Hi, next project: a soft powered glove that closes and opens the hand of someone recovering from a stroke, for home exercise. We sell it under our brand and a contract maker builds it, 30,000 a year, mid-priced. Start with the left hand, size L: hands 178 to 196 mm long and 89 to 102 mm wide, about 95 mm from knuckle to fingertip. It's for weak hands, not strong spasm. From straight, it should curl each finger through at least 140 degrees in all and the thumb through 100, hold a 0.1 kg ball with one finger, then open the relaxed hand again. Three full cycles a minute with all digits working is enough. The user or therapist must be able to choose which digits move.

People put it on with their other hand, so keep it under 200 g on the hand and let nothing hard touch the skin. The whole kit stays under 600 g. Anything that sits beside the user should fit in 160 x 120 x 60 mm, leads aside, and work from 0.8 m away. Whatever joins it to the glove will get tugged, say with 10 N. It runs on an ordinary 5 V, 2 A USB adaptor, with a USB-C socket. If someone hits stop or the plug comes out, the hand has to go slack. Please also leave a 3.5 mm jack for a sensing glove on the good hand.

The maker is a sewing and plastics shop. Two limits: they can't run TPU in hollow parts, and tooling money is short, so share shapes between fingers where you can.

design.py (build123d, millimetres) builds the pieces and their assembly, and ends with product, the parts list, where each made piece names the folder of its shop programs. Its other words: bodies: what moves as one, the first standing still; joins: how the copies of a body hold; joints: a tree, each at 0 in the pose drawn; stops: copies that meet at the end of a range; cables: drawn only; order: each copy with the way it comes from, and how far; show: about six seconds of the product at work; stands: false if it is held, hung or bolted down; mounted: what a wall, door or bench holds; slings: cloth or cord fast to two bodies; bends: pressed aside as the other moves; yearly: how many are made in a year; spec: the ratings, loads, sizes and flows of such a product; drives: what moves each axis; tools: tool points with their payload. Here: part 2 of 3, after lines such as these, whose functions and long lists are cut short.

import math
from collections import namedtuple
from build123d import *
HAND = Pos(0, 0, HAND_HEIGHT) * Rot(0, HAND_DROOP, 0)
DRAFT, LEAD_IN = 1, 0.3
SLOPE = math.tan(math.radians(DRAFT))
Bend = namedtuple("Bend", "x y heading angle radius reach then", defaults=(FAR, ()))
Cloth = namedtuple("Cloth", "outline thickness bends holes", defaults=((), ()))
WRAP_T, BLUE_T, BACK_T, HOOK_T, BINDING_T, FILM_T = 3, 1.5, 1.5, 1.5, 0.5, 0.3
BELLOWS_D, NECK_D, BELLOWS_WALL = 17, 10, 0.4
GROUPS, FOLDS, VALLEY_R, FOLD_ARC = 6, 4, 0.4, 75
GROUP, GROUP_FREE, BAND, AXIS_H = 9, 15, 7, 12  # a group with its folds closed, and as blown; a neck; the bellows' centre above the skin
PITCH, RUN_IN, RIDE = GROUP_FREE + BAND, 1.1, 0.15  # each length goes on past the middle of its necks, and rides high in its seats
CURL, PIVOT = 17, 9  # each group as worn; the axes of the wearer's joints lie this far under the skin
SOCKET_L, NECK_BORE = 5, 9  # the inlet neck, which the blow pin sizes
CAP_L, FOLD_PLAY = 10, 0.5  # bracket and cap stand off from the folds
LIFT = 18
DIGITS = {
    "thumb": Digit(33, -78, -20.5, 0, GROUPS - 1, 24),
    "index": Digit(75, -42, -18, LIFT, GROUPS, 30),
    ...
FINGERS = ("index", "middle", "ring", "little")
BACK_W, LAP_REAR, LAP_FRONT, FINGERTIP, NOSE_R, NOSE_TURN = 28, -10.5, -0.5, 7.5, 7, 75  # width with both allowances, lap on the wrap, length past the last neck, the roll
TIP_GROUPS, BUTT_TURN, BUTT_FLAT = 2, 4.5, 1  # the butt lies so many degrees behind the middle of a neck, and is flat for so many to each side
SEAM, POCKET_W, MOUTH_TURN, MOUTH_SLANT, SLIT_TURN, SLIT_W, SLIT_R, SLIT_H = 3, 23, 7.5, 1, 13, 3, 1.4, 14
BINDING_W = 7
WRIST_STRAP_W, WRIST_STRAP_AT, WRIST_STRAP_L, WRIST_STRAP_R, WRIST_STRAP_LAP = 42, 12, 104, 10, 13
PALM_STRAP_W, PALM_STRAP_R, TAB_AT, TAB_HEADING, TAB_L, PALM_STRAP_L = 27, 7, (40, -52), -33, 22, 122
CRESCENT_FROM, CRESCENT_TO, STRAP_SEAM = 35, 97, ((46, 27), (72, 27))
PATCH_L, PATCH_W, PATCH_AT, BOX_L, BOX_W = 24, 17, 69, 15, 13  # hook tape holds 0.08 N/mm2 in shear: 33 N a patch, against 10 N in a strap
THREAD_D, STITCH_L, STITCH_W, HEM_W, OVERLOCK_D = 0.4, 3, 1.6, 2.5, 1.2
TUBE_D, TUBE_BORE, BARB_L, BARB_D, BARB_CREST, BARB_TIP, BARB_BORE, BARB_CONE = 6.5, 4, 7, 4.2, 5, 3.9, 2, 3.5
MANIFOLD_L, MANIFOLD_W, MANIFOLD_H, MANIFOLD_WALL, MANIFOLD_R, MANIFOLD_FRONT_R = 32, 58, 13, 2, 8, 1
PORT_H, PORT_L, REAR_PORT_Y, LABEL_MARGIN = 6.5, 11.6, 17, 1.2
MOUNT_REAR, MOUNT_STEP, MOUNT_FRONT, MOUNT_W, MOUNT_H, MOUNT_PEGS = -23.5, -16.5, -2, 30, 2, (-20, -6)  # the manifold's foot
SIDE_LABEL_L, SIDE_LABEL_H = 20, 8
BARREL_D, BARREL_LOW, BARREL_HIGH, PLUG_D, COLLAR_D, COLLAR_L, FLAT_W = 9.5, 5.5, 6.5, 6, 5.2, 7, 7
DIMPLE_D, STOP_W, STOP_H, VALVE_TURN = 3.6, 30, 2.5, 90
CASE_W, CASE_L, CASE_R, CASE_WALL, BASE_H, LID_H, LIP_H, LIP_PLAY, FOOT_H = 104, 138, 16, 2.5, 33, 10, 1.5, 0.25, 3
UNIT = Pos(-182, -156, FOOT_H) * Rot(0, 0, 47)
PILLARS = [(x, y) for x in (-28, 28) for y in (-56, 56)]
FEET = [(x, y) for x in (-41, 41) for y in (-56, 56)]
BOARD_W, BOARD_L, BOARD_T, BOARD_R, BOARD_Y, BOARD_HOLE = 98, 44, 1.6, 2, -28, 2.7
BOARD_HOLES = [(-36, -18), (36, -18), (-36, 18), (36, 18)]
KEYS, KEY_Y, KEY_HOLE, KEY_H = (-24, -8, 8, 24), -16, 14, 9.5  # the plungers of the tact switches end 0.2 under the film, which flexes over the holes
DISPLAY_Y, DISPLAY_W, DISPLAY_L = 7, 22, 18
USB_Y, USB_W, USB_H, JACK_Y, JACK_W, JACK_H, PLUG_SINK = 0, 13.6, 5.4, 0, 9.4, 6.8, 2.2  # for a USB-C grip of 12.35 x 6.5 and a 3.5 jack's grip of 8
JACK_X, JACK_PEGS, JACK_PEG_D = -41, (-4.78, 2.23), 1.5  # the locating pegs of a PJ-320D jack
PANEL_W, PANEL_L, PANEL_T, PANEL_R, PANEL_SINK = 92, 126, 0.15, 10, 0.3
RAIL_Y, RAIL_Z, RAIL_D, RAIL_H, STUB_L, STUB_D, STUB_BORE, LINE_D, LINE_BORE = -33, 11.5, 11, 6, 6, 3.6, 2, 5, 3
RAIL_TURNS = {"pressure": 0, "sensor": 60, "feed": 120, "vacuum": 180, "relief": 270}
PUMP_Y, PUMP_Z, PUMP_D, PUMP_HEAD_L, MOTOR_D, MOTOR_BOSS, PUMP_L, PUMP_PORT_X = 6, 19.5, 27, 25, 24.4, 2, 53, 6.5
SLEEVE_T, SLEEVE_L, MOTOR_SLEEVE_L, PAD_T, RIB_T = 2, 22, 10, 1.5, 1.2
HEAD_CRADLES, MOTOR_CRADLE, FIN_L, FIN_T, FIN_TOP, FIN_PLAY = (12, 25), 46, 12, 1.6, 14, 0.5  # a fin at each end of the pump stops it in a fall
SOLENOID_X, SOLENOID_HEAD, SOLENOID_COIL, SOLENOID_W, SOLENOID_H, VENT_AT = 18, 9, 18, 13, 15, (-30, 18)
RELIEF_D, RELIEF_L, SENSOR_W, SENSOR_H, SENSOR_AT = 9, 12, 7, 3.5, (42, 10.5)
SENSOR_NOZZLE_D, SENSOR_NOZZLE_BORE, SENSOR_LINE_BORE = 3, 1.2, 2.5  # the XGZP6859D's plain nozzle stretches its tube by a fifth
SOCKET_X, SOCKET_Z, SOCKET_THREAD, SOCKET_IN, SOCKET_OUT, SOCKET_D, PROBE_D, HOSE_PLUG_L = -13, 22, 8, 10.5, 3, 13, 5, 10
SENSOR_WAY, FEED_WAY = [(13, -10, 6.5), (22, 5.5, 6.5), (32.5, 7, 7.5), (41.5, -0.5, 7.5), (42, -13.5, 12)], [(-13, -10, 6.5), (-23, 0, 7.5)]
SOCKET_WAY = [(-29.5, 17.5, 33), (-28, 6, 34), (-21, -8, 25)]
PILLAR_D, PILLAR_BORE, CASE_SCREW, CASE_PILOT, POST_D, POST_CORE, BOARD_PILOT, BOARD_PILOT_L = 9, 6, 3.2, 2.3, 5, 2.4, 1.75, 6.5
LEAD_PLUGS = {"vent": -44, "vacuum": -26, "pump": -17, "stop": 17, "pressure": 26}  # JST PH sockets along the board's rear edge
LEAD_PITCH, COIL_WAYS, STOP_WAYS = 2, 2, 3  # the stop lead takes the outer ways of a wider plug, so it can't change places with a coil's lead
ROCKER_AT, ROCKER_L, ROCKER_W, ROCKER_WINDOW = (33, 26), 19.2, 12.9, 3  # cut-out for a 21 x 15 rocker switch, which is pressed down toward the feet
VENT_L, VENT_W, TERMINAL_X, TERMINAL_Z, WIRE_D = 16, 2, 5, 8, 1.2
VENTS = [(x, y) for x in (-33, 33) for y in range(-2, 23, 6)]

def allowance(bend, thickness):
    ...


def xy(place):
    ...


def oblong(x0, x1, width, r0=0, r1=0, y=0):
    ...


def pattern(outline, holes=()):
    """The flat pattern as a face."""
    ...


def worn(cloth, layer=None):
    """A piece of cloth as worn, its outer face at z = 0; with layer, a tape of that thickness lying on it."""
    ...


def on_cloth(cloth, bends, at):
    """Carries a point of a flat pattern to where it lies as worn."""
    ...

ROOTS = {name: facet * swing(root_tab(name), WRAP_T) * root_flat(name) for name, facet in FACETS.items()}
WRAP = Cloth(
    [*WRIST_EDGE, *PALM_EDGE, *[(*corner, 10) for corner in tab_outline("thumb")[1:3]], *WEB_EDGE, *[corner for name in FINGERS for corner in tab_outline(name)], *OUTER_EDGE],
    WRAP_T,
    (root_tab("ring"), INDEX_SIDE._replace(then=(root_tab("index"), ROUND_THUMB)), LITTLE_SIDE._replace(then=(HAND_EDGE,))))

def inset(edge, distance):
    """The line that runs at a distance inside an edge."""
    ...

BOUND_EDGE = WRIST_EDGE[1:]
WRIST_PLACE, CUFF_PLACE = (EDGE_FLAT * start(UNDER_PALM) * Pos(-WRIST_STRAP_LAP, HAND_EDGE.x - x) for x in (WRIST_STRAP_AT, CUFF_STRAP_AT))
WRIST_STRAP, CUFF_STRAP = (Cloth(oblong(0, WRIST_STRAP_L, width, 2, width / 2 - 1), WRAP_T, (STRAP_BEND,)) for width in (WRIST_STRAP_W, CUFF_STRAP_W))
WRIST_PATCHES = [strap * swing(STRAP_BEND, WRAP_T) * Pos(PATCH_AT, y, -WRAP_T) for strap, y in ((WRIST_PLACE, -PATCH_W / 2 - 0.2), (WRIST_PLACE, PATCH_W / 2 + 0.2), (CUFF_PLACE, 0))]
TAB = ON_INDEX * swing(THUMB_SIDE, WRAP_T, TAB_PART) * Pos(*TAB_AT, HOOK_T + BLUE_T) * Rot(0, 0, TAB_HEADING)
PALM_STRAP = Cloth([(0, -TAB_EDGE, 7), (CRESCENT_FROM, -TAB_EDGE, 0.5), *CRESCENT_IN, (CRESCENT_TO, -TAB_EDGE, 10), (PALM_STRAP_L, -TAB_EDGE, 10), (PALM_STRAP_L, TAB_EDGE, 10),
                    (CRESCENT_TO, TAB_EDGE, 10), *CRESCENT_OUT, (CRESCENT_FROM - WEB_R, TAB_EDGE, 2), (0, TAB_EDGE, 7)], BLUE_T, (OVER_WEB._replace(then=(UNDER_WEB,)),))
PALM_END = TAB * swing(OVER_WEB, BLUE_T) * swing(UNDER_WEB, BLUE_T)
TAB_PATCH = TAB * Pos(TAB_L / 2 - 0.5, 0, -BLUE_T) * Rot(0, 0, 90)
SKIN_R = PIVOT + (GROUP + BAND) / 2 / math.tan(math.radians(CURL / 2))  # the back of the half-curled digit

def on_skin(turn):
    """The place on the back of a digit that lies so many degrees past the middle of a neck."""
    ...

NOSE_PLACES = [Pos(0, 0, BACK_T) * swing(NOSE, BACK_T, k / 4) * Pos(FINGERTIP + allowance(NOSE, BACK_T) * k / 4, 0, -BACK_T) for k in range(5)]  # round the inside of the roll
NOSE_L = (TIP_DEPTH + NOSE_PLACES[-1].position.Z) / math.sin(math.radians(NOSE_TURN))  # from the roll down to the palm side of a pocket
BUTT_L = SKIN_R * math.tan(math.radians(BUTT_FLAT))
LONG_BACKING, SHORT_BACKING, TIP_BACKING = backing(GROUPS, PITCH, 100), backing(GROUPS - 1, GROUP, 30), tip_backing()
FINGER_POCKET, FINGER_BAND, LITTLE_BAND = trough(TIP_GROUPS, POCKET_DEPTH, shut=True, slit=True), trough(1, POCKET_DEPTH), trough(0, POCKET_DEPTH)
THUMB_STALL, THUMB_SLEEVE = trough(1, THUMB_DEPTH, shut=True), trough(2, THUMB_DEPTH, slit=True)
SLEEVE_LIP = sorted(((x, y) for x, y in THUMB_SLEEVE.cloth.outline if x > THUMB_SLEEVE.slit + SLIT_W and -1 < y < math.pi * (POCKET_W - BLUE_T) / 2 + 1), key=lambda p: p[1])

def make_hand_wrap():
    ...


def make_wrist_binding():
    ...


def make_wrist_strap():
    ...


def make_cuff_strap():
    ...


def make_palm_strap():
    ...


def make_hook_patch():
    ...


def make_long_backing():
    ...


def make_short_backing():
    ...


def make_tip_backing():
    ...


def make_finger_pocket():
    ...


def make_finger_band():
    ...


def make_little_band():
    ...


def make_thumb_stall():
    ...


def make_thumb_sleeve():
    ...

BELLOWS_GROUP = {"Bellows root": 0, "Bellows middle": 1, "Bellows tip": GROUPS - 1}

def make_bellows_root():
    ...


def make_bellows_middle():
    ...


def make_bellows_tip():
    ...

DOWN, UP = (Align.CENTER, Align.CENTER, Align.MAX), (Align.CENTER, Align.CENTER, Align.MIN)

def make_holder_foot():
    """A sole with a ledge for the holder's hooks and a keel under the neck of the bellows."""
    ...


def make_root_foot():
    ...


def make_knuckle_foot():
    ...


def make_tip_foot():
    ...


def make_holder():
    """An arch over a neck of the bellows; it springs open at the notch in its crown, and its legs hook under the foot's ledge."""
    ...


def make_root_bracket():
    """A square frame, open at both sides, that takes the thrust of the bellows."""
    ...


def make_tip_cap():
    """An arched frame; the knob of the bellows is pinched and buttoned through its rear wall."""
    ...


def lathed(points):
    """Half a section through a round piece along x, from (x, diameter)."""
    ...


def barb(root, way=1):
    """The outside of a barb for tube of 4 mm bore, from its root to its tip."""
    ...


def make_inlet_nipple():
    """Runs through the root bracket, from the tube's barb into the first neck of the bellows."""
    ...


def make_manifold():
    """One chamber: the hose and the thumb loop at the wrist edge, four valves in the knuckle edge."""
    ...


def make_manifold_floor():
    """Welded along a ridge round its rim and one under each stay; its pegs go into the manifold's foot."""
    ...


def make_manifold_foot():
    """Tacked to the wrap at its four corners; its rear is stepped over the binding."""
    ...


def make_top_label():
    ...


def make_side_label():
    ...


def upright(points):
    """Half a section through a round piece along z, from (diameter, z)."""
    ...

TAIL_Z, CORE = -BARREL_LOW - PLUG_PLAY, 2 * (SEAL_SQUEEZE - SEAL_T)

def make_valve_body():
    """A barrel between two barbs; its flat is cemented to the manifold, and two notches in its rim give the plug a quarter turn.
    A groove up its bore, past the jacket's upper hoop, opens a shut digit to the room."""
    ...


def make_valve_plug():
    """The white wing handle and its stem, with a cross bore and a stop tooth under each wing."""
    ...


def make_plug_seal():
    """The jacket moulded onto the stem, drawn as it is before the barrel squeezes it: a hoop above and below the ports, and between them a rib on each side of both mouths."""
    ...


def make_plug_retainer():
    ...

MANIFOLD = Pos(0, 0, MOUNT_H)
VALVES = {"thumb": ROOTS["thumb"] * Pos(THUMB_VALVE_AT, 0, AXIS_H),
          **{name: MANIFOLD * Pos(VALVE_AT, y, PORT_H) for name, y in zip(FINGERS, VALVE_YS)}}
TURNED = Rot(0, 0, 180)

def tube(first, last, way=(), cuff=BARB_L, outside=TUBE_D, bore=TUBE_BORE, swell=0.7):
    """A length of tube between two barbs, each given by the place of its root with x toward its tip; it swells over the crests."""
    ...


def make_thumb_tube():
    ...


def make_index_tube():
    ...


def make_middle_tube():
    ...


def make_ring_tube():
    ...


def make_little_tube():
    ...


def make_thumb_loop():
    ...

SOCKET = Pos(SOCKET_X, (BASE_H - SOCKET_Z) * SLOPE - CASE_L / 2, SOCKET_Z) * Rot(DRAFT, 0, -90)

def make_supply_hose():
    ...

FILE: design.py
# ---------------------------------------------------------------- pump unit

BOARD_Z = BASE_H - BOARD_T
ROCKER = Pos(*ROCKER_AT, BASE_H + LID_H - PANEL_SINK) * Rot(0, 0, 90)
POSTS = [(x, BOARD_Y + y) for x, y in BOARD_HOLES]
CRADLES = [(y, d / 2 + SLEEVE_T * 2 / 3) for y, d in (*[(y, PUMP_D) for y in HEAD_CRADLES], (MOTOR_CRADLE, MOTOR_D))]  # they squeeze the foam by a third


def case_outline(z, inward=0):
    return Pos(0, 0, z) * pattern(oblong(inward - CASE_W / 2, CASE_W / 2 - inward, CASE_L - 2 * inward, CASE_R - inward, CASE_R - inward))


def cradle(y, z, height, seat_z, seat_r, length):
    """A drafted rib with a seat for one of the pump's sleeves."""
    with BuildPart() as part:
        with BuildSketch(Plane.XY.offset(z)):
            with Locations((0, y)):
                Rectangle(length, RIB_T + 0.2)
        extrude(amount=height, taper=DRAFT / 1.5)
        with Locations(Pos(0, y, seat_z) * Rot(90, 0, 0)):
            Cylinder(seat_r, 4 * RIB_T, mode=Mode.SUBTRACT)
    return part.part


def plug_openings(z, below=False):
    """Notches for the USB-C plug and the mirror glove's jack plug, from the board's top face up, or the dips below it."""
    notches = [(Pos(side * (CASE_W - CASE_WALL) / 2, BOARD_Y + y, z), width, height) for side, y, width, height in ((1, USB_Y, USB_W, USB_H), (-1, JACK_Y, JACK_W, JACK_H))]
    if below:
        return [Solid.extrude_taper(place * Pos(0, 0, -PLUG_SINK) * pattern(oblong(-CASE_WALL, CASE_WALL, width - 0.3)).face(), (0, 0, PLUG_SINK), -3 * DRAFT) for place, width, _ in notches]
    return [Solid.extrude_taper(place * pattern(oblong(-CASE_WALL, CASE_WALL, width)).face(), (0, 0, height), 3 * DRAFT) for place, width, height in notches]


def case_blank(height, top=CASE_WALL):
    """The outside of a housing half and the room in it, from the rim at z = 0 to height; with a negative height it is turned over, its floor at z = 0 and its rim at -height."""
    outer, inner = (Solid.extrude_taper(case_outline(0, wall).face(), (0, 0, abs(height) - end), DRAFT) for wall, end in ((0, 0), (CASE_WALL, top)))
    shapes = [solid.fillet(radius, solid.edges().group_by(Axis.Z)[-1]) for solid, radius in ((outer, CASE_WALL + 1), (inner, 1))]
    return [Pos(0, 0, -height) * Rot(180, 0, 0) * shape if height < 0 else shape for shape in shapes]


def make_unit_base():
    outer, inner = case_blank(-BASE_H)
    cradles = [cradle(y, CASE_WALL, PUMP_Z - CASE_WALL - 3, PUMP_Z, radius, 2 * radius + 8) for y, radius in CRADLES]
    fins = [(PUMP_Y - FIN_PLAY - FIN_L, PUMP_Y - FIN_PLAY), (PUMP_Y + PUMP_L - MOTOR_BOSS + FIN_PLAY, (CASE_L - CASE_WALL) / 2 - 0.5)]
    with BuildPart() as part:
        add(outer)
        extrude(case_outline(BASE_H, CASE_WALL / 2 + LIP_PLAY / 2), LIP_H, dir=(0, 0, 1))
        add(inner, mode=Mode.SUBTRACT)
        extrude(case_outline(BASE_H, CASE_WALL), LIP_H, dir=(0, 0, 1), mode=Mode.SUBTRACT)
        add(plug_openings(BASE_H), mode=Mode.SUBTRACT)
        add(plug_openings(BASE_H, below=True), mode=Mode.SUBTRACT)
        add(cradles)
        with BuildSketch(Plane.XY.offset(CASE_WALL)):
            for first, last in fins:
                with Locations((0, (first + last) / 2)):
                    Rectangle(FIN_T, last - first)
        extrude(amount=FIN_TOP - CASE_WALL, taper=DRAFT)
        with Locations(*[(x, y, 0) for x, y in PILLARS]):  # the case screws go up through these
            Cone(PILLAR_D / 2 + BASE_H * SLOPE, PILLAR_D / 2, BASE_H, align=UP)
            Cone(PILLAR_BORE / 2 + BASE_H * SLOPE, PILLAR_BORE / 2, BASE_H - CASE_WALL, align=UP, mode=Mode.SUBTRACT)
            Cylinder(CASE_SCREW / 2, BASE_H, align=UP, mode=Mode.SUBTRACT)
        with Locations(*[(x, y, 0) for x, y in POSTS]):  # posts for the board, cored from below
            Cone(POST_D / 2 + BOARD_Z * SLOPE, POST_D / 2, BOARD_Z, align=UP)
            Cone(POST_CORE / 2 + BOARD_Z * SLOPE, POST_CORE / 2, BOARD_Z - BOARD_PILOT_L - 1.5, align=UP, mode=Mode.SUBTRACT)
        with Locations(*[(x, y, BOARD_Z) for x, y in POSTS]):
            Cylinder(BOARD_PILOT / 2, BOARD_PILOT_L, align=DOWN, mode=Mode.SUBTRACT)
        with BuildSketch(Plane.XY.offset(CASE_WALL)):  # guides beside the solenoids
            with Locations(*[(side * (SOLENOID_X + SOLENOID_HEAD + 3), RAIL_Y + way * (SOLENOID_W + RIB_T + 0.6) / 2) for side in (-1, 1) for way in (-1, 1)]):
                Rectangle(6, RIB_T)
        extrude(amount=5, taper=DRAFT)
        with BuildSketch():
            with Locations(*VENTS):
                SlotOverall(VENT_L, VENT_W)
        extrude(amount=CASE_WALL, mode=Mode.SUBTRACT)
        with Locations(Pos(SOCKET.position) * Rot(90, 0, 0)):
            Cylinder(SOCKET_THREAD / 2 + 0.15, 4 * CASE_WALL, mode=Mode.SUBTRACT)
    return part.part


BEZEL_X, BEZEL_L = (ROCKER_W + ROCKER_WINDOW) / 2, ROCKER_L + ROCKER_WINDOW
FACE_PANEL = Cloth(oblong(-PANEL_W / 2, PANEL_W / 2, PANEL_L, PANEL_R, PANEL_R), PANEL_T,
                   holes=[oblong(ROCKER_AT[0] - BEZEL_X, ROCKER_AT[0] + BEZEL_X, BEZEL_L, 1, 1, ROCKER_AT[1])])


def make_unit_lid():
    outer, inner = case_blank(LID_H, CASE_WALL + PANEL_SINK)
    ceiling = LID_H - CASE_WALL - PANEL_SINK
    cradles = [cradle(y, ceiling, -ceiling - LIP_H, PUMP_Z - BASE_H, radius, radius) for y, radius in CRADLES]
    with BuildPart() as part:
        add(outer)
        add(inner, mode=Mode.SUBTRACT)
        extrude(case_outline(0, CASE_WALL / 2 - LIP_PLAY / 2), LIP_H + LIP_PLAY, dir=(0, 0, 1), mode=Mode.SUBTRACT)
        add(plug_openings(0), mode=Mode.SUBTRACT)
        add(cradles)
        with Locations(*[(x, y, 0) for x, y in PILLARS]):
            Cone(PILLAR_BORE / 2, PILLAR_BORE / 2 + ceiling * SLOPE, ceiling, align=UP)
            Cylinder(CASE_PILOT / 2, ceiling + 0.8, align=UP, mode=Mode.SUBTRACT)
        with BuildSketch(Plane.XY.offset(LID_H)):
            RectangleRounded(PANEL_W + 0.8, PANEL_L + 0.8, PANEL_R + 0.4)
        extrude(amount=-PANEL_SINK, mode=Mode.SUBTRACT)
        with BuildSketch(Plane.XY.offset(ceiling)):
            with Locations(*[(x, BOARD_Y + KEY_Y) for x in KEYS]):
                Circle(KEY_HOLE / 2)
            with Locations((0, BOARD_Y + DISPLAY_Y)):
                RectangleRounded(DISPLAY_W, DISPLAY_L, 1.5)
            with Locations(ROCKER_AT):
                Rectangle(ROCKER_W, ROCKER_L)
        extrude(amount=CASE_WALL, mode=Mode.SUBTRACT)
    return part.part


def make_face_panel():
    """A clear film that seals the display and the keys."""
    return worn(FACE_PANEL)


def make_control_board():
    with BuildPart() as part:
        with BuildSketch():
            RectangleRounded(BOARD_W, BOARD_L, BOARD_R)
            with Locations(*BOARD_HOLES):
                Circle(BOARD_HOLE / 2, mode=Mode.SUBTRACT)
            with Locations(*[(JACK_X + x, JACK_Y) for x in JACK_PEGS]):
                Circle(JACK_PEG_D / 2, mode=Mode.SUBTRACT)
        extrude(amount=BOARD_T)
    return part.part


def foam_sleeve(diameter, length):
    bend = Bend(0, 0, 0, 170, diameter / 2)
    return Cloth(oblong(-length / 2, length / 2, 2 * allowance(bend, SLEEVE_T) + 4), SLEEVE_T, tuple(bend._replace(y=way, heading=90 * way) for way in (1, -1)))


PUMP_SLEEVE, MOTOR_SLEEVE = foam_sleeve(PUMP_D, SLEEVE_L), foam_sleeve(MOTOR_D, MOTOR_SLEEVE_L)
SOLENOID_PAD = Cloth(oblong(-SOLENOID_COIL / 2, SOLENOID_COIL / 2, SOLENOID_W - 1, 1, 1), PAD_T)


def make_pump_sleeve():
    return worn(PUMP_SLEEVE)


def make_motor_sleeve():
    return worn(MOTOR_SLEEVE)


def make_solenoid_pad():
    return worn(SOLENOID_PAD)


def stub(place, diameter=STUB_D):
    """A nozzle along x, for tube of 3 mm bore unless it is thinner."""
    return place * Solid.revolve(lathed([(-1, 0), (-1, diameter), (STUB_L - 1, diameter), (STUB_L, diameter - 0.8), (STUB_L, 0)]), 360, Axis.X)


def passage(place, depth, bore=STUB_BORE):
    return place * Solid.make_cylinder(bore / 2, STUB_L + depth, Plane.YZ.offset(-depth))


PUMP = Pos(0, PUMP_Y, PUMP_Z)
PUMP_PORTS = [Pos(side * PUMP_PORT_X, 0) * Rot(0, 0, -90) for side in (1, -1)]  # outlet, inlet
RAIL = Pos(0, RAIL_Y, RAIL_Z)
RAIL_PORTS = {name: Rot(0, 0, turn) * Pos(RAIL_D / 2, 0) for name, turn in RAIL_TURNS.items()}
SOLENOIDS = {"Pressure solenoid": RAIL * Pos(SOLENOID_X, 0), "Vacuum solenoid": RAIL * Rot(0, 180, 0) * Pos(SOLENOID_X, 0),
             "Vent solenoid": Pos(*VENT_AT, CASE_WALL + PAD_T + SOLENOID_W / 2) * Rot(0, 0, 90) * Rot(90, 0, 0)}
SOLENOID_COMMON = Pos(SOLENOID_HEAD / 2, SOLENOID_W / 2) * Rot(0, 0, 90)
COILS = [place * Pos(SOLENOID_HEAD + SOLENOID_COIL / 2, 0) for place in SOLENOIDS.values()]
PADS = [Pos(*xy(coil), CASE_WALL + PAD_T) * Rot(0, 0, turn) for coil, turn in zip(COILS, (0, 0, 90))]
RELIEF = RAIL * Rot(0, 0, RAIL_TURNS["relief"]) * Pos(SOLENOID_X, 0)
SENSOR = Pos(0, BOARD_Y, BOARD_Z) * Pos(*SENSOR_AT)
SENSOR_PORT = Pos(0, 0, -SENSOR_H) * Rot(0, 90, 0)
SOCKET_PORT = Pos(-SOCKET_IN, 0) * TURNED


def make_air_pump():
    """Diaphragm pump on a 370 motor."""
    with BuildPart() as part:
        with Locations(Rot(-90, 0, 0)):
            Cylinder(PUMP_D / 2, PUMP_HEAD_L, align=UP)
            Cylinder(MOTOR_D / 2, PUMP_L - MOTOR_BOSS, align=UP)
            Cylinder(3.2, PUMP_L, align=UP)
        with Locations(*[(x, PUMP_L - 1, TERMINAL_Z) for x in (-TERMINAL_X, TERMINAL_X)]):
            Box(0.5, 2, 2)
        add([stub(port) for port in PUMP_PORTS])
        add([passage(port, 3) for port in PUMP_PORTS], mode=Mode.SUBTRACT)
    return part.part


def make_solenoid_valve():
    """Three ports: the side one is switched between the nose and the tail, which is open to the room."""
    with BuildPart() as part:
        Box(SOLENOID_HEAD, SOLENOID_W, SOLENOID_W, align=(Align.MIN, Align.CENTER, Align.CENTER))
        with Locations((SOLENOID_HEAD + SOLENOID_COIL / 2, 0, 0)):
            Box(SOLENOID_COIL, SOLENOID_W, SOLENOID_H)
            Box(SOLENOID_COIL - 3, SOLENOID_W, SOLENOID_H - 2, mode=Mode.SUBTRACT)
            Cylinder(SOLENOID_W / 2 - 0.5, SOLENOID_COIL, rotation=(0, 90, 0))
        tail = Pos(SOLENOID_HEAD + SOLENOID_COIL - 4, 0)
        add([stub(TURNED), stub(SOLENOID_COMMON), stub(tail)])
        add([passage(TURNED, SOLENOID_HEAD / 2 + 1.5), passage(SOLENOID_COMMON, SOLENOID_W / 2 + 1.5), passage(tail, 2)], mode=Mode.SUBTRACT)
    return part.part


def make_five_way_connector():
    with BuildPart() as part:
        Cylinder(RAIL_D / 2, RAIL_H)
        add([stub(port) for port in RAIL_PORTS.values()])
        Cylinder(RAIL_D / 2 - 2, STUB_D, mode=Mode.SUBTRACT)
        add([passage(port, 3) for port in RAIL_PORTS.values()], mode=Mode.SUBTRACT)
    return part.part


def make_relief_valve():
    with BuildPart() as part:
        revolve(lathed([(0, 0), (0, RELIEF_D), (RELIEF_L - 3, RELIEF_D), (RELIEF_L - 3, RELIEF_D - 2), (RELIEF_L, RELIEF_D - 2), (RELIEF_L, 0)]), Axis.X)
        add(stub(TURNED))
        add(passage(TURNED, 3), mode=Mode.SUBTRACT)
    return part.part


def make_pressure_sensor():
    with BuildPart() as part:
        Box(SENSOR_W, SENSOR_W, SENSOR_H, align=DOWN)
        add(stub(SENSOR_PORT, SENSOR_NOZZLE_D))
        add(passage(SENSOR_PORT, 1, SENSOR_NOZZLE_BORE), mode=Mode.SUBTRACT)
    return part.part


def make_air_socket():
    with BuildPart() as part:
        revolve(lathed([(-SOCKET_IN, 0), (-SOCKET_IN, SOCKET_THREAD), (0, SOCKET_THREAD), (0, SOCKET_D), (SOCKET_OUT, SOCKET_D), (SOCKET_OUT, PROBE_D), (-5, PROBE_D), (-5, 0)]), Axis.X)
        add(stub(SOCKET_PORT))
        add(passage(SOCKET_PORT, SOCKET_IN), mode=Mode.SUBTRACT)
    return part.part


def make_hose_plug():
    back = SOCKET_OUT + HOSE_PLUG_L
    with BuildPart() as part:
        revolve(lathed([(-4.5, BARB_BORE), (-4.5, PROBE_D - 0.8), (-4, PROBE_D), (SOCKET_OUT, PROBE_D), (SOCKET_OUT, BARREL_D), (back - 1, BARREL_D), (back, BARREL_D - 2),
                        *barb(back), (back + BARB_L, BARB_BORE)]), Axis.X)
    return part.part


def make_stop_switch():
    with BuildPart() as part:
        Box(21, 15, 2, align=UP)
        Box(19, 12.7, 11, align=DOWN)
        with Locations((-3.5, 0, -11), (3.5, 0, -11)):
            Box(0.8, 4.8, 6, align=DOWN)
        with BuildSketch(Plane.XZ):
            Polygon((-8, 2), (8, 2), (8, 5), (0, 3), (-8, 2.5), align=None)
        extrude(amount=5, both=True)
    return part.part


def make_socket_nut():
    with BuildPart() as part:
        with BuildSketch():
            RegularPolygon(13 / 2, 6, major_radius=False)
            Circle(SOCKET_THREAD / 2, mode=Mode.SUBTRACT)
        extrude(amount=6.8)
    return part.part


def line(first, last, way=(), bore=LINE_BORE):
    return tube(first, last, way, cuff=STUB_L, outside=LINE_D, bore=bore, swell=0)


def make_link_tube():
    return line(RAIL_PORTS["pressure"], Pos(SOLENOID_X, 0) * TURNED)


def make_sensor_tube():
    return line(RAIL * RAIL_PORTS["sensor"], SENSOR * SENSOR_PORT, SENSOR_WAY, SENSOR_LINE_BORE)


def make_feed_tube():
    return line(RAIL * RAIL_PORTS["feed"], SOLENOIDS["Vent solenoid"] * TURNED, FEED_WAY)


def make_socket_tube():
    return line(SOLENOIDS["Vent solenoid"] * SOLENOID_COMMON, SOCKET * SOCKET_PORT, SOCKET_WAY)


def make_outlet_tube():
    return line(PUMP * PUMP_PORTS[0], SOLENOIDS["Pressure solenoid"] * SOLENOID_COMMON)


def make_inlet_tube():
    return line(PUMP * PUMP_PORTS[1], SOLENOIDS["Vacuum solenoid"] * SOLENOID_COMMON)


def tapping_screw(d, length, head_d, head_h):
    outline = [(0, -length), (0.2 * d, -length), (d, 0.8 * d - length), (d, 0), (head_d, 0), (head_d, 0.6 * head_h), (head_d / 1.5, head_h), (0, head_h)]
    with BuildPart() as part:
        revolve(upright(outline), Axis.Z)
        with Locations(*[Pos(0, 0, head_h) * Rot(0, 0, turn) for turn in (0, 90)]):
            Box(head_d / 2, d / 5, head_h, mode=Mode.SUBTRACT)
    return part.part


def make_case_screw():
    return tapping_screw(2.9, 9.5, 5.5, 2.4)


def make_board_screw():
    return tapping_screw(2.2, 6.5, 4.2, 1.8)


def make_foot():
    with BuildPart() as part:
        Cone(4.2, 5, FOOT_H, align=DOWN)
    return part.part


# ---------------------------------------------------------------- the chain of each digit

# A link is a group of folds and the neck beyond it; root and end lie on the skin under the middles of the necks before and after
Link = namedtuple("Link", "digit number last root end bellows seat foot")


def chain(name):
    groups, links = DIGITS[name].groups, []
    for number in range(1, groups + 1):
        root = HAND * ROOTS[name] * Pos(FOLD_PLAY - BAND / 2, 0) * on_skin((number - 1) * CURL)
        pieces = ("Bellows tip", "Tip cap", "Tip foot") if number == groups else ("Bellows middle" if links else "Bellows root", "Holder", "Holder foot")
        links.append(Link(name, number, number == groups, root, root * on_skin(CURL), *pieces))
    return links


CHAINS = {name: chain(name) for name in DIGITS}
LINKS = [link for links in CHAINS.values() for link in links]
THUMB = CHAINS["thumb"]
LIFTED, LEVEL = ([name for name, digit in DIGITS.items() if digit.lift == lift] for lift in (LIFT, 0))
LONG, SHORT = ([name for name, digit in DIGITS.items() if digit.groups == groups] for groups in (GROUPS, GROUPS - 1))
# Each trough with its place and the links that it hangs under; a band lies on the first bone of each finger, as near the knuckle as the web allows
TROUGHS = {copy: (links[0].end * piece.place, links) for copy, piece, links in (
    *[(f"Finger pocket-{k}", FINGER_POCKET, CHAINS[name][-TIP_GROUPS - 1:]) for k, name in enumerate(FINGERS, 1)],
    *[(f"Finger band-{k}", FINGER_BAND, CHAINS[name][1:3]) for k, name in enumerate(FINGERS[:-1], 1)],
    ("Little band-1", LITTLE_BAND, CHAINS["little"][1:2]), ("Thumb stall-1", THUMB_STALL, THUMB[-2:]), ("Thumb sleeve-1", THUMB_SLEEVE, THUMB[:3]))}


def links_with(piece):
    return [link for link in LINKS if piece in (link.bellows, link.seat, link.foot)]


def seat_place(link):
    return link.end * Pos(FOLD_PLAY - BAND / 2, 0) if link.last else link.end


def bellows_place(link):
    """On the line from the middle of one neck to the middle of the next."""
    half_way = (SKIN_R + AXIS_H) * math.sin(math.radians(CURL / 2))
    return link.root * Pos(0, 0, AXIS_H) * Rot(0, CURL / 2, 0) * Pos(half_way - BELLOWS_GROUP[link.bellows] * PITCH - GROUP_FREE / 2, 0, RIDE)


def back_place(name):
    return HAND * ROOTS[name] * Pos(0, 0, BACK_T)


def tip_place(name):
    return CHAINS[name][-TIP_GROUPS - 1].end * on_skin(BUTT_FLAT - BUTT_TURN) * Pos(0, 0, BACK_T)


def copies(piece, places):
    return [place * piece for place in places]


if __name__ == "__main__":
    assembly = Compound(children=[
        HAND * make_hand_wrap(),  # Hand wrap-1
        HAND * make_wrist_binding(),  # Wrist binding-1
        HAND * WRIST_PLACE * make_wrist_strap(),  # Wrist strap-1
        HAND * CUFF_PLACE * make_cuff_strap(),  # Cuff strap-1
        HAND * TAB * make_palm_strap(),  # Palm strap-1
        *copies(make_hook_patch(), [HAND * place for place in (*WRIST_PATCHES, TAB_PATCH)]),  # Hook patch
        *copies(make_long_backing(), map(back_place, LONG)),  # Long backing
        *copies(make_short_backing(), map(back_place, SHORT)),  # Short backing
        *copies(make_tip_backing(), map(tip_place, DIGITS)),  # Tip backing
        *copies(make_finger_pocket(), [place for name, (place, _) in TROUGHS.items() if "pocket" in name]),  # Finger pocket
        *copies(make_finger_band(), [place for name, (place, _) in TROUGHS.items() if "Finger band" in name]),  # Finger band
        TROUGHS["Little band-1"][0] * make_little_band(),  # Little band-1
        TROUGHS["Thumb stall-1"][0] * make_thumb_stall(),  # Thumb stall-1
        TROUGHS["Thumb sleeve-1"][0] * make_thumb_sleeve(),  # Thumb sleeve-1
        *copies(make_bellows_root(), map(bellows_place, links_with("Bellows root"))),  # Bellows root
        *copies(make_bellows_middle(), map(bellows_place, links_with("Bellows middle"))),  # Bellows middle
        *copies(make_bellows_tip(), map(bellows_place, links_with("Bellows tip"))),  # Bellows tip
        *copies(make_holder(), map(seat_place, links_with("Holder"))),  # Holder
        *copies(make_holder_foot(), map(seat_place, links_with("Holder foot"))),  # Holder foot
        *copies(make_tip_cap(), map(seat_place, links_with("Tip cap"))),  # Tip cap
        *copies(make_tip_foot(), map(seat_place, links_with("Tip foot"))),  # Tip foot
        *copies(make_root_bracket(), [HAND * root for root in ROOTS.values()]),  # Root bracket
        *copies(make_root_foot(), [HAND * ROOTS[name] for name in LEVEL]),  # Root foot
        *copies(make_knuckle_foot(), [HAND * ROOTS[name] for name in LIFTED]),  # Knuckle foot
        *copies(make_inlet_nipple(), [HAND * root * Pos(0, 0, AXIS_H) for root in ROOTS.values()]),  # Inlet nipple
        HAND * MANIFOLD * make_manifold(),  # Manifold-1
        HAND * MANIFOLD * make_manifold_floor(),  # Manifold floor-1
        HAND * make_manifold_foot(),  # Manifold foot-1
        HAND * MANIFOLD * Pos(0, 0, MANIFOLD_H + FILM_T) * make_top_label(),  # Top label-1
        HAND * MANIFOLD * Pos(-SIDE_LABEL_L / 2 - 2, -MANIFOLD_W / 2 - FILM_T, PORT_H) * Rot(90, 0, 0) * make_side_label(),  # Side label-1
        *copies(make_valve_body(), [HAND * place for place in VALVES.values()]),  # Valve body
        *copies(make_valve_plug(), [HAND * place for place in VALVES.values()]),  # Valve plug
        *copies(make_plug_retainer(), [HAND * place * Pos(0, 0, TAIL_Z) for place in VALVES.values()]),  # Plug retainer
        *copies(make_plug_seal(), [HAND * place for place in VALVES.values()]),  # Plug seal
        HAND * make_thumb_tube(),  # Thumb tube-1
        HAND * make_index_tube(),  # Index tube-1
        HAND * make_middle_tube(),  # Middle tube-1
        HAND * make_ring_tube(),  # Ring tube-1
        HAND * make_little_tube(),  # Little tube-1
        HAND * make_thumb_loop(),  # Thumb loop-1
        Location() * make_supply_hose(),  # Supply hose-1
        UNIT * SOCKET * make_hose_plug(),  # Hose plug-1
        UNIT * make_unit_base(),  # Unit base-1
        UNIT * Pos(0, 0, BASE_H) * make_unit_lid(),  # Unit lid-1
        UNIT * Pos(0, 0, BASE_H + LID_H - PANEL_SINK + PANEL_T) * make_face_panel(),  # Face panel-1
        UNIT * Pos(0, BOARD_Y, BOARD_Z) * make_control_board(),  # Control board-1
        UNIT * SENSOR * make_pressure_sensor(),  # Pressure sensor-1
        UNIT * PUMP * make_air_pump(),  # Air pump-1
        UNIT * PUMP * Pos(0, PUMP_HEAD_L / 2, PUMP_D / 2 + SLEEVE_T) * Rot(0, 0, 90) * make_pump_sleeve(),  # Pump sleeve-1
        UNIT * Pos(0, MOTOR_CRADLE, PUMP_Z + MOTOR_D / 2 + SLEEVE_T) * Rot(0, 0, 90) * make_motor_sleeve(),  # Motor sleeve-1
        UNIT * SOLENOIDS["Pressure solenoid"] * make_solenoid_valve(),  # Pressure solenoid-1
        UNIT * SOLENOIDS["Vacuum solenoid"] * make_solenoid_valve(),  # Vacuum solenoid-1
        UNIT * SOLENOIDS["Vent solenoid"] * make_solenoid_valve(),  # Vent solenoid-1
        *copies(make_solenoid_pad(), [UNIT * place for place in PADS]),  # Solenoid pad
        UNIT * RAIL * make_five_way_connector(),  # Five way connector-1
        UNIT * RELIEF * make_relief_valve(),  # Relief valve-1
        *copies(make_link_tube(), [UNIT * RAIL * Rot(0, 0, RAIL_TURNS[port]) for port in ("pressure", "vacuum", "relief")]),  # Link tube
        UNIT * make_feed_tube(),  # Feed tube-1
        UNIT * make_sensor_tube(),  # Sensor tube-1
        UNIT * make_socket_tube(),  # Socket tube-1
        UNIT * make_outlet_tube(),  # Outlet tube-1
        UNIT * make_inlet_tube(),  # Inlet tube-1
        UNIT * ROCKER * make_stop_switch(),  # Stop switch-1
        UNIT * SOCKET * make_air_socket(),  # Air socket-1
        UNIT * SOCKET * Pos(-CASE_WALL, 0) * Rot(0, -90, 0) * make_socket_nut(),  # Socket nut-1
        *copies(make_case_screw(), [UNIT * Pos(x, y, BASE_H - CASE_WALL) * Rot(180, 0, 0) for x, y in PILLARS]),  # Case screw
        *copies(make_board_screw(), [UNIT * Pos(x, y, BASE_H) for x, y in POSTS]),  # Board screw
        *copies(make_foot(), [UNIT * Pos(x, y) for x, y in FEET]),  # Foot
    ])


# ---------------------------------------------------------------- the product

BLACK, WHITE, BLUE, CHARCOAL, GREY = "#17171a plastic", "white plastic", "#1268dc fabric", "#1c1c21 fabric", "#3b4449 plastic"
GREY_THREAD, BLUE_THREAD = "#4a4e54 fabric", "#0b46a0 fabric"


def made(material, finish, *names, **more):
    return {name: {"folder": name.lower().replace(" ", "_"), "material": material, "finish": finish, **more} for name in names}


def bought(name, finish, material, **more):
    return {"bought": name, "finish": finish, "material": material, **more}


def point(place, x=0, y=0, z=0):
    return [round(v, 3) for v in (place * Pos(x, y, z)).position]


def way(place, x=0, y=0, z=0):
    return [round(v, 5) for v in ((place * Pos(x, y, z)).position - place.position).normalized()]


def put(names, place, x=0, y=0, z=0, travel=30):
    return {"put": [names] if isinstance(names, str) else names, "from": way(place, x, y, z), "travel": travel}


def named(piece, link):
    return f"{piece}-{links_with(piece).index(link) + 1}"


def body(link, step=0):
    return f"{link.digit} {link.number + step}" if link.number + step else "hand"


def joint(link):
    return f"{link.digit} curl {link.number}"


def behind(link):
    """What carries the rear of a link: the holder or bracket, and the air line."""
    if link.number == 1:
        return [f"{piece}-{NUMBERS[link.digit]}" for piece in ("Root bracket", "Inlet nipple")]
    before = CHAINS[link.digit][link.number - 2]
    return [named(piece, before) for piece in (before.seat, before.bellows)]


def curled(part, digits=DIGITS):
    return {joint(link): CURL * (part - 1) for link in LINKS if link.digit in digits}


NUMBERS = {name: k + 1 for k, name in enumerate(DIGITS)}
PINCHING, RESTING = ("thumb", "index"), FINGERS[1:]
BRANCHES = {name: f"{name.capitalize()} tube-1" for name in DIGITS}
STRIPS = {name: f"{piece}-{k}" for piece, names in (("Long backing", LONG), ("Short backing", SHORT)) for k, name in enumerate(names, 1)}
TIPS = {name: f"Tip backing-{k}" for name, k in NUMBERS.items()}
ROOT_FEET = {name: f"{piece}-{k}" for piece, names in (("Root foot", LEVEL), ("Knuckle foot", LIFTED)) for k, name in enumerate(names, 1)}

# One group of folds is a piston 13.1 across with a spring of 0.25 N/mm. At the highest step's 100 kPa it pushes with 12 N at the fullest curl,
# 11 above the strip: 0.13 N m, and 0.16 at the relief valve's 120 kPa. A payload is gripped by this stroke. At 50 kPa of vacuum it pulls with 5.2 N
# as its folds close, 21 above the wearer's joint: 0.11 N m. From straight to the fist a finger's back grows by 30: 17 are slack, and the strip
# stretches by 13 at 11 N. A root foot's heel presses on the hand with 3.6 N at the most, and bears 5 MPa.
PRESSURE_BAR, RELIEF_BAR, BELLOWS_MPA = 1, 1.2, 30
NEOPRENE = "neoprene sponge faced with stretch jersey, 1.2 MPa"
BELLOWS_GRADE = "plasticised (PVC-P, polymeric plasticiser), 90 Shore A, 30 MPa"  # as soft as the usual TPU, which the blow moulder doesn't take
MEAN_D, FOLD_DEPTH = (BELLOWS_D + NECK_D) / 2 - BELLOWS_WALL, (BELLOWS_D - NECK_D) / 2
THRUST_A_BAR = 0.1 * math.pi / 4 * MEAN_D ** 2
FOLD_RATE = 1.7 * MEAN_D * BELLOWS_MPA * BELLOWS_WALL ** 3 / (FOLD_DEPTH ** 3 * FOLDS)  # N/mm


def torque(bar, curl):
    """N m at a group of that curl, at the least: when the strip bears all of the thrust."""
    turn = math.radians(curl)
    thrust = THRUST_A_BAR * bar - FOLD_RATE * (GROUP + (AXIS_H + PIVOT) * turn - GROUP_FREE)
    return round((thrust * (AXIS_H - BACK_T / 2) - FOLD_RATE * MEAN_D ** 2 / 8 * turn) / 1000, 3)


HOOKED = {"Hook patch-1": "Wrist strap-1", "Hook patch-2": "Wrist strap-1", "Hook patch-3": "Cuff strap-1", "Hook patch-4": "Palm strap-1"}
bodies = {"hand": []}
# The hook patches catch in the wrap's loop pile and peel off by hand
joins = [*[[piece, "Hand wrap-1", "sew"] for piece in ("Wrist binding-1", "Palm strap-1", "Wrist strap-1", "Cuff strap-1")], *[[patch, strap, "sew"] for patch, strap in HOOKED.items()],
         ["Manifold floor-1", "Manifold-1", "weld"], ["Manifold foot-1", "Manifold floor-1", "glue"], ["Manifold foot-1", "Hand wrap-1", "sew"],
         ["Top label-1", "Manifold-1", "glue"], ["Side label-1", "Manifold-1", "glue"],
         ["Thumb loop-1", "Manifold-1", "press"], ["Thumb loop-1", "Valve body-1", "press"], ["Supply hose-1", "Manifold-1", "press"], ["Supply hose-1", "Hose plug-1", "press"],
         ["Hose plug-1", "Air socket-1", "press"],  # the coupling latches and seals inside, and its collar lets go
         ["Stop switch-1", "Unit lid-1", "snap"], ["Face panel-1", "Unit lid-1", "glue"], ["Pressure sensor-1", "Control board-1", "solder"],
         ["Pump sleeve-1", "Air pump-1", "glue"], ["Motor sleeve-1", "Air pump-1", "glue"],
         *[[f"Foot-{k + 1}", "Unit base-1", "glue"] for k in range(len(FEET))],
         *[[f"Solenoid pad-{k + 1}", other, "glue"] for k, valve in enumerate(SOLENOIDS) for other in (f"{valve}-1", "Unit base-1")],
         *[[hose, end, "press"] for hose, *ends in (
             ("Link tube-1", "Five way connector-1", "Pressure solenoid-1"), ("Link tube-2", "Five way connector-1", "Vacuum solenoid-1"),
             ("Link tube-3", "Five way connector-1", "Relief valve-1"), ("Sensor tube-1", "Five way connector-1", "Pressure sensor-1"),
             ("Feed tube-1", "Five way connector-1", "Vent solenoid-1"), ("Socket tube-1", "Vent solenoid-1", "Air socket-1"),
             ("Outlet tube-1", "Air pump-1", "Pressure solenoid-1"), ("Inlet tube-1", "Air pump-1", "Vacuum solenoid-1")) for end in ends]]
joints, slings, drives, stops, bends = [], [], [], [], []
for link in LINKS:
    rear_seat, air = behind(link)
    foot, seat, group = (named(piece, link) for piece in (link.foot, link.seat, link.bellows))
    bodies[body(link)] = [seat, foot, group]
    joins += [[seat, foot, "glue" if link.last else "snap"], [group, seat, "snap"], [group, rear_seat, "snap"] if link.number > 1 else [group, air, "glue"]]
    most = DIGITS[link.digit].most
    joints.append({"name": joint(link), "type": "hinge", "on": body(link, -1), "moves": body(link), "axis": way(link.root, y=1),
                   "at": point(link.root, SKIN_R * math.tan(math.radians(CURL / 2))), "range": [-CURL, most - CURL], "flexes": group})
    if link.digit in ("thumb", "index", "middle"):  # thumb and fingers meet in the fist, as on a hand
        joints[-1]["after"] = curled(0, FINGERS if link.digit == "thumb" else ["thumb"])
    drives.append({"joint": joint(link), "by": [air, group], "rated": torque(PRESSURE_BAR, most), "peak": torque(RELIEF_BAR, most), "speed": 12})
for name, links in CHAINS.items():
    middle, tip = links[-TIP_GROUPS - 2], links[-1]
    joins += [[STRIPS[name], other, "sew"] for other in ("Hand wrap-1", ROOT_FEET[name], named(middle.foot, middle), TIPS[name])] + [[TIPS[name], named(tip.foot, tip), "sew"]]
    for cloth, rear, front in ((STRIPS[name], "hand", middle), (TIPS[name], body(middle), tip)):
        bodies[body(front)].append(cloth)
        slings.append([cloth, rear, body(front)])
        bends.append([cloth, named("Holder foot", links[front.number - 2])])
for piece, (_, links) in TROUGHS.items():
    name = links[0].digit
    middle, butt = CHAINS[name][-TIP_GROUPS - 2:-TIP_GROUPS]
    bodies[body(links[-1] if links[-1].last else middle)].append(piece)
    joins += [[STRIPS[name], piece, "sew"]] * (links[0].number <= butt.number) + [[TIPS[name], piece, "sew"]] * (links[-1].number >= butt.number)
    slings += [[piece, body(middle), body(links[-1])]] * (links[0] is butt)
for name, k in NUMBERS.items():
    bodies[f"{name} handle"] = [f"Valve plug-{k}", f"Plug seal-{k}", f"Plug retainer-{k}"]
    joins += [[ROOT_FEET[name], "Hand wrap-1", "sew"], [f"Root bracket-{k}", ROOT_FEET[name], "glue"],
              [f"Inlet nipple-{k}", f"Root bracket-{k}", "glue"], [f"Plug seal-{k}", f"Valve plug-{k}", "overmould"], [f"Plug retainer-{k}", f"Valve plug-{k}", "glue"],
              [BRANCHES[name], f"Valve body-{k}", "press"], [BRANCHES[name], f"Inlet nipple-{k}", "press"]]
    joins += [[f"Valve body-{k}", "Manifold-1", "glue"]] * (name in FINGERS)
    joints.append({"name": f"{name} valve", "type": "hinge", "on": "hand", "moves": f"{name} handle", "at": point(HAND * VALVES[name]), "axis": way(HAND * VALVES[name], z=1),
                   "range": [0, VALVE_TURN], "holds_by": [f"Plug seal-{k}", f"Valve body-{k}"]})
    stops += [{"joint": f"{name} valve", "at": at, "between": [f"Valve plug-{k}", f"Valve body-{k}"]} for at in (0, VALVE_TURN)]


def sewing_steps(name):
    """Strip and tip are butted, the pockets overlocked to them, and the low feet tacked on over a narrow post, before any tall piece is in the needle's way."""
    links = CHAINS[name]
    pockets = [put(piece, place, y=1, travel=10) for piece, (place, hung_under) in TROUGHS.items() if hung_under[0].digit == name]
    return [put(STRIPS[name], links[0].root, z=1, travel=8), put(TIPS[name], tip_place(name), x=1, travel=8), *pockets,
            put(ROOT_FEET[name], links[0].root, z=1, travel=8), *[put(named(link.foot, link), link.end, z=1, travel=8) for link in links]]


def actuator_steps(name):
    """The leak-tested bellows, all its lengths as one, is cemented onto its nipple and buttoned into the tip cap; the holders then snap over its necks."""
    k, links = NUMBERS[name], CHAINS[name]
    root, tip = links[0].root, links[-1]
    whole = [{"put": [named(links[0].bellows, links[0])]}, *[put(named(link.bellows, link), bellows_place(link), x=1, travel=10) for link in links[1:]]]
    path = [[SOCKET_L * v for v in way(root, x=1)], [30 * v for v in way(links[2].end, z=1)]]
    return [{"group": f"{name} bracket", "steps": [{"put": [f"Root bracket-{k}"]}, put(f"Inlet nipple-{k}", root, x=-1)]}, put(f"@{name} bracket", root, z=1),
            put(named(tip.seat, tip), tip.end, z=1, travel=8), {"group": f"{name} bellows", "steps": whole}, {"put": [f"@{name} bellows"], "path": path},
            *[put(named(link.seat, link), link.end, z=1, travel=20) for link in links[:-1]]]


def valve_steps(name):
    k, place = NUMBERS[name], HAND * VALVES[name]
    return [{"group": f"{name} plug", "steps": [{"put": [f"Valve plug-{k}"]}, {"put": [f"Plug seal-{k}"], "in_place": "poured"}]},  # moulded on
            {"group": f"{name} valve", "steps": [{"put": [f"Valve body-{k}"]}, put(f"@{name} plug", place, z=1), put(f"Plug retainer-{k}", place, z=-1, travel=10)]}]


def strap_steps(strap, place, **coming):
    patches = [put(patch, HAND * place, z=-1, travel=10) for patch in HOOKED if HOOKED[patch] == strap]
    return [{"group": strap, "steps": [{"put": [strap]}, *patches]}, put(f"@{strap}", HAND * place, **coming)]


def stitch(body_name, places, d, finish):
    """A row of stitches through places, each with x along the row."""
    return {"d": d, "finish": finish, "through": [[body_name, point(place), way(place, x=1)] for place in places]}


def zigzag(body_name, place, cloth, edge, finish, lift=0):
    """A zigzag seam along a line of a flat pattern."""
    count = round(edge.length / STITCH_L)
    flats = [Pos(edge @ (k / count)) * Rot(0, 0, math.degrees(math.atan2((edge % (k / count)).Y, (edge % (k / count)).X))) * Pos(0, STITCH_W / 2 * (-1) ** k) for k in range(1, count)]
    return stitch(body_name, [place * on_cloth(cloth, cloth.bends, flat.position) * flat * Pos(0, 0, lift + THREAD_D / 2) for flat in flats], THREAD_D, finish)


def hem(cloth):
    return pattern(cloth.outline).face().outer_wire().offset_2d(-HEM_W)


def box_stitch(centre, finish=BLUE_THREAD, along=BOX_L):
    sides = [(Rot(0, 0, 90 * k), *((along, BOX_W), (BOX_W, along))[k % 2]) for k in range(4)]
    return [stitch("hand", [centre * turn * Pos(x, off / 2, THREAD_D / 2) for x in (-length / 2, length / 2)], THREAD_D, finish) for turn, length, off in sides]


def edge_seam(name):
    """The overlock that runs up one edge of a digit, round its tip and down the other."""
    links, reach = CHAINS[name], BACK_W / 2 + OVERLOCK_D / 2
    side = [(body(link), link.end * Pos(0, 0, BACK_T / 2)) for link in links[name != "thumb":]]
    nose = links[-1].end * NOSE_PLACES[-1] * Pos(NOSE_L - POCKET_W / 2, 0, BACK_T / 2)
    row = [*[(b, place * Pos(0, -reach)) for b, place in side], *[(body(links[-1]), nose * Rot(0, 0, turn) * Pos(0, -reach)) for turn in range(0, 181, 45)],
           *[(b, place * TURNED * Pos(0, -reach)) for b, place in side[::-1]]]
    return {"d": OVERLOCK_D, "finish": "#2f86f0 fabric", "through": [[b, point(place), way(place, x=1)] for b, place in row]}


def butt_seam(name):
    """The flat zigzag across the butt of strip and tip."""
    across = Edge.make_line((-BUTT_L, -BACK_W / 2), (-BUTT_L, BACK_W / 2))
    return zigzag(body(CHAINS[name][-TIP_GROUPS - 2]), tip_place(name), TIP_BACKING, across, BLUE_THREAD)


def leads(plug, ends, ways=COIL_WAYS):
    """A red and a black wire from the outer ways of a socket on the board; ends gives the points and directions of each."""
    half = (ways - 1) * LEAD_PITCH / 2
    return [{"d": WIRE_D, "finish": f"{colour} plastic",
             "through": [["hand", point(UNIT, *p), way(UNIT, *w)] for p, w in (((LEAD_PLUGS[plug] + side * half, BOARD_Y + BOARD_L / 2 - 1, BASE_H + 2.5), (0, 1, 0)), *ends(side))]}
            for side, colour in ((1, "red"), (-1, "black"))]


def to_solenoid(sign):
    x = sign * (SOLENOID_X + SOLENOID_HEAD + 3)
    return lambda side: [((x + side, 0, 27), (0, 0, -1)), ((x + side, -14, 15), (0, -1, -0.4)), ((x + side, RAIL_Y + SOLENOID_W / 2 - 0.5, RAIL_Z), (0, -1, 0))]


def to_vent(side):
    x, y = xy(COILS[-1])
    return [((LEAD_PLUGS["vent"] + side, 8, 32), (0, 1, -0.2)), ((x - 4, y - side, 27), (1, 0.6, -1)), (tuple((COILS[-1] * Pos(-side, SOLENOID_W / 2 - 0.5)).position), (0, 0, -1))]


def to_pump(side):
    return [((-15 + side, 28, 35), (0.1, 1, 0)), ((-12 + side, 49, 35), (0.3, 1, 0)), ((side * TERMINAL_X, PUMP_Y + PUMP_L - 1, PUMP_Z + TERMINAL_Z + 1), (0, 0, -1))]


def to_rocker(side):
    return [((21 + side, 8, 29), (0.2, 1, -1)), ((27, ROCKER_AT[1] - 3.5 * side - 2, 19), (1, 0.6, 0)), (tuple((ROCKER * Pos(-3.5 * side, 0, -17)).position), (0, 0, 1))]


# Supply rails
#   +5V: USB-C socket J1, 5 V 2 A, through a 2 A resettable fuse; feeds the controller, display, keys and pressure sensor (0.05 A).
#   VDRIVE: +5V through the stop switch (J6, two wires on ways 1 and 3 of a three-way plug), 1.56 A; the switch cuts pump and solenoids.
# Drives and inputs
#   Air pump, 0.9 A: MOSFET Q1 with PWM and a soft start (nine intensity steps, three of resistance), J3, two wires.
#   Pressure solenoid, 0.22 A: Q2, J4, two wires. Vacuum solenoid, 0.22 A: Q3, J5, two wires.
#   Both on: room, pump, connector (curl). Both off: connector, pump, room (straighten).
#   Vent solenoid, 0.22 A: Q4, J7, two wires. On, it joins the hose to the connector; off, it opens the hose to the room,
#   so the stop switch, a pulled plug or the controller frees the hand from pressure and from vacuum alike.
#   Pressure sensor: I2C, on the board. Mirror glove (an accessory): 3.5 jack J2. The relief valve opens at 120 kPa.
cables = [*leads("pump", to_pump), *leads("pressure", to_solenoid(1)), *leads("vacuum", to_solenoid(-1)), *leads("vent", to_vent), *leads("stop", to_rocker, STOP_WAYS),
          *[zigzag("hand", HAND, WRAP, Wire.make_polygon([(x, y) for x, y in inset(BOUND_EDGE, BINDING_W) if side * y > MOUNT_W / 2], close=False), GREY_THREAD, BINDING_T) for side in (-1, 1)],
          zigzag(body(THUMB[1]), TROUGHS["Thumb sleeve-1"][0], THUMB_SLEEVE.cloth, Wire.make_polygon(inset(SLEEVE_LIP, HEM_W), close=False), GREY_THREAD),
          zigzag("hand", HAND * TAB, PALM_STRAP, Edge.make_line(*STRAP_SEAM), BLUE_THREAD),
          zigzag("hand", HAND * WRIST_PLACE, WRIST_STRAP, hem(WRIST_STRAP), GREY_THREAD), *box_stitch(HAND * TAB * Pos(TAB_L / 2 + 1, 0)),
          *box_stitch(HAND * PALM_END * Pos(PALM_STRAP_L - BOX_L + 2, 0)), *[seam(name) for name in DIGITS for seam in (edge_seam, butt_seam)],
          *[row for strap in (WRIST_PLACE, CUFF_PLACE) for row in box_stitch(HAND * strap * Pos(WRIST_STRAP_LAP / 2, 0), GREY_THREAD, WRIST_STRAP_LAP - 2 * HEM_W)]]
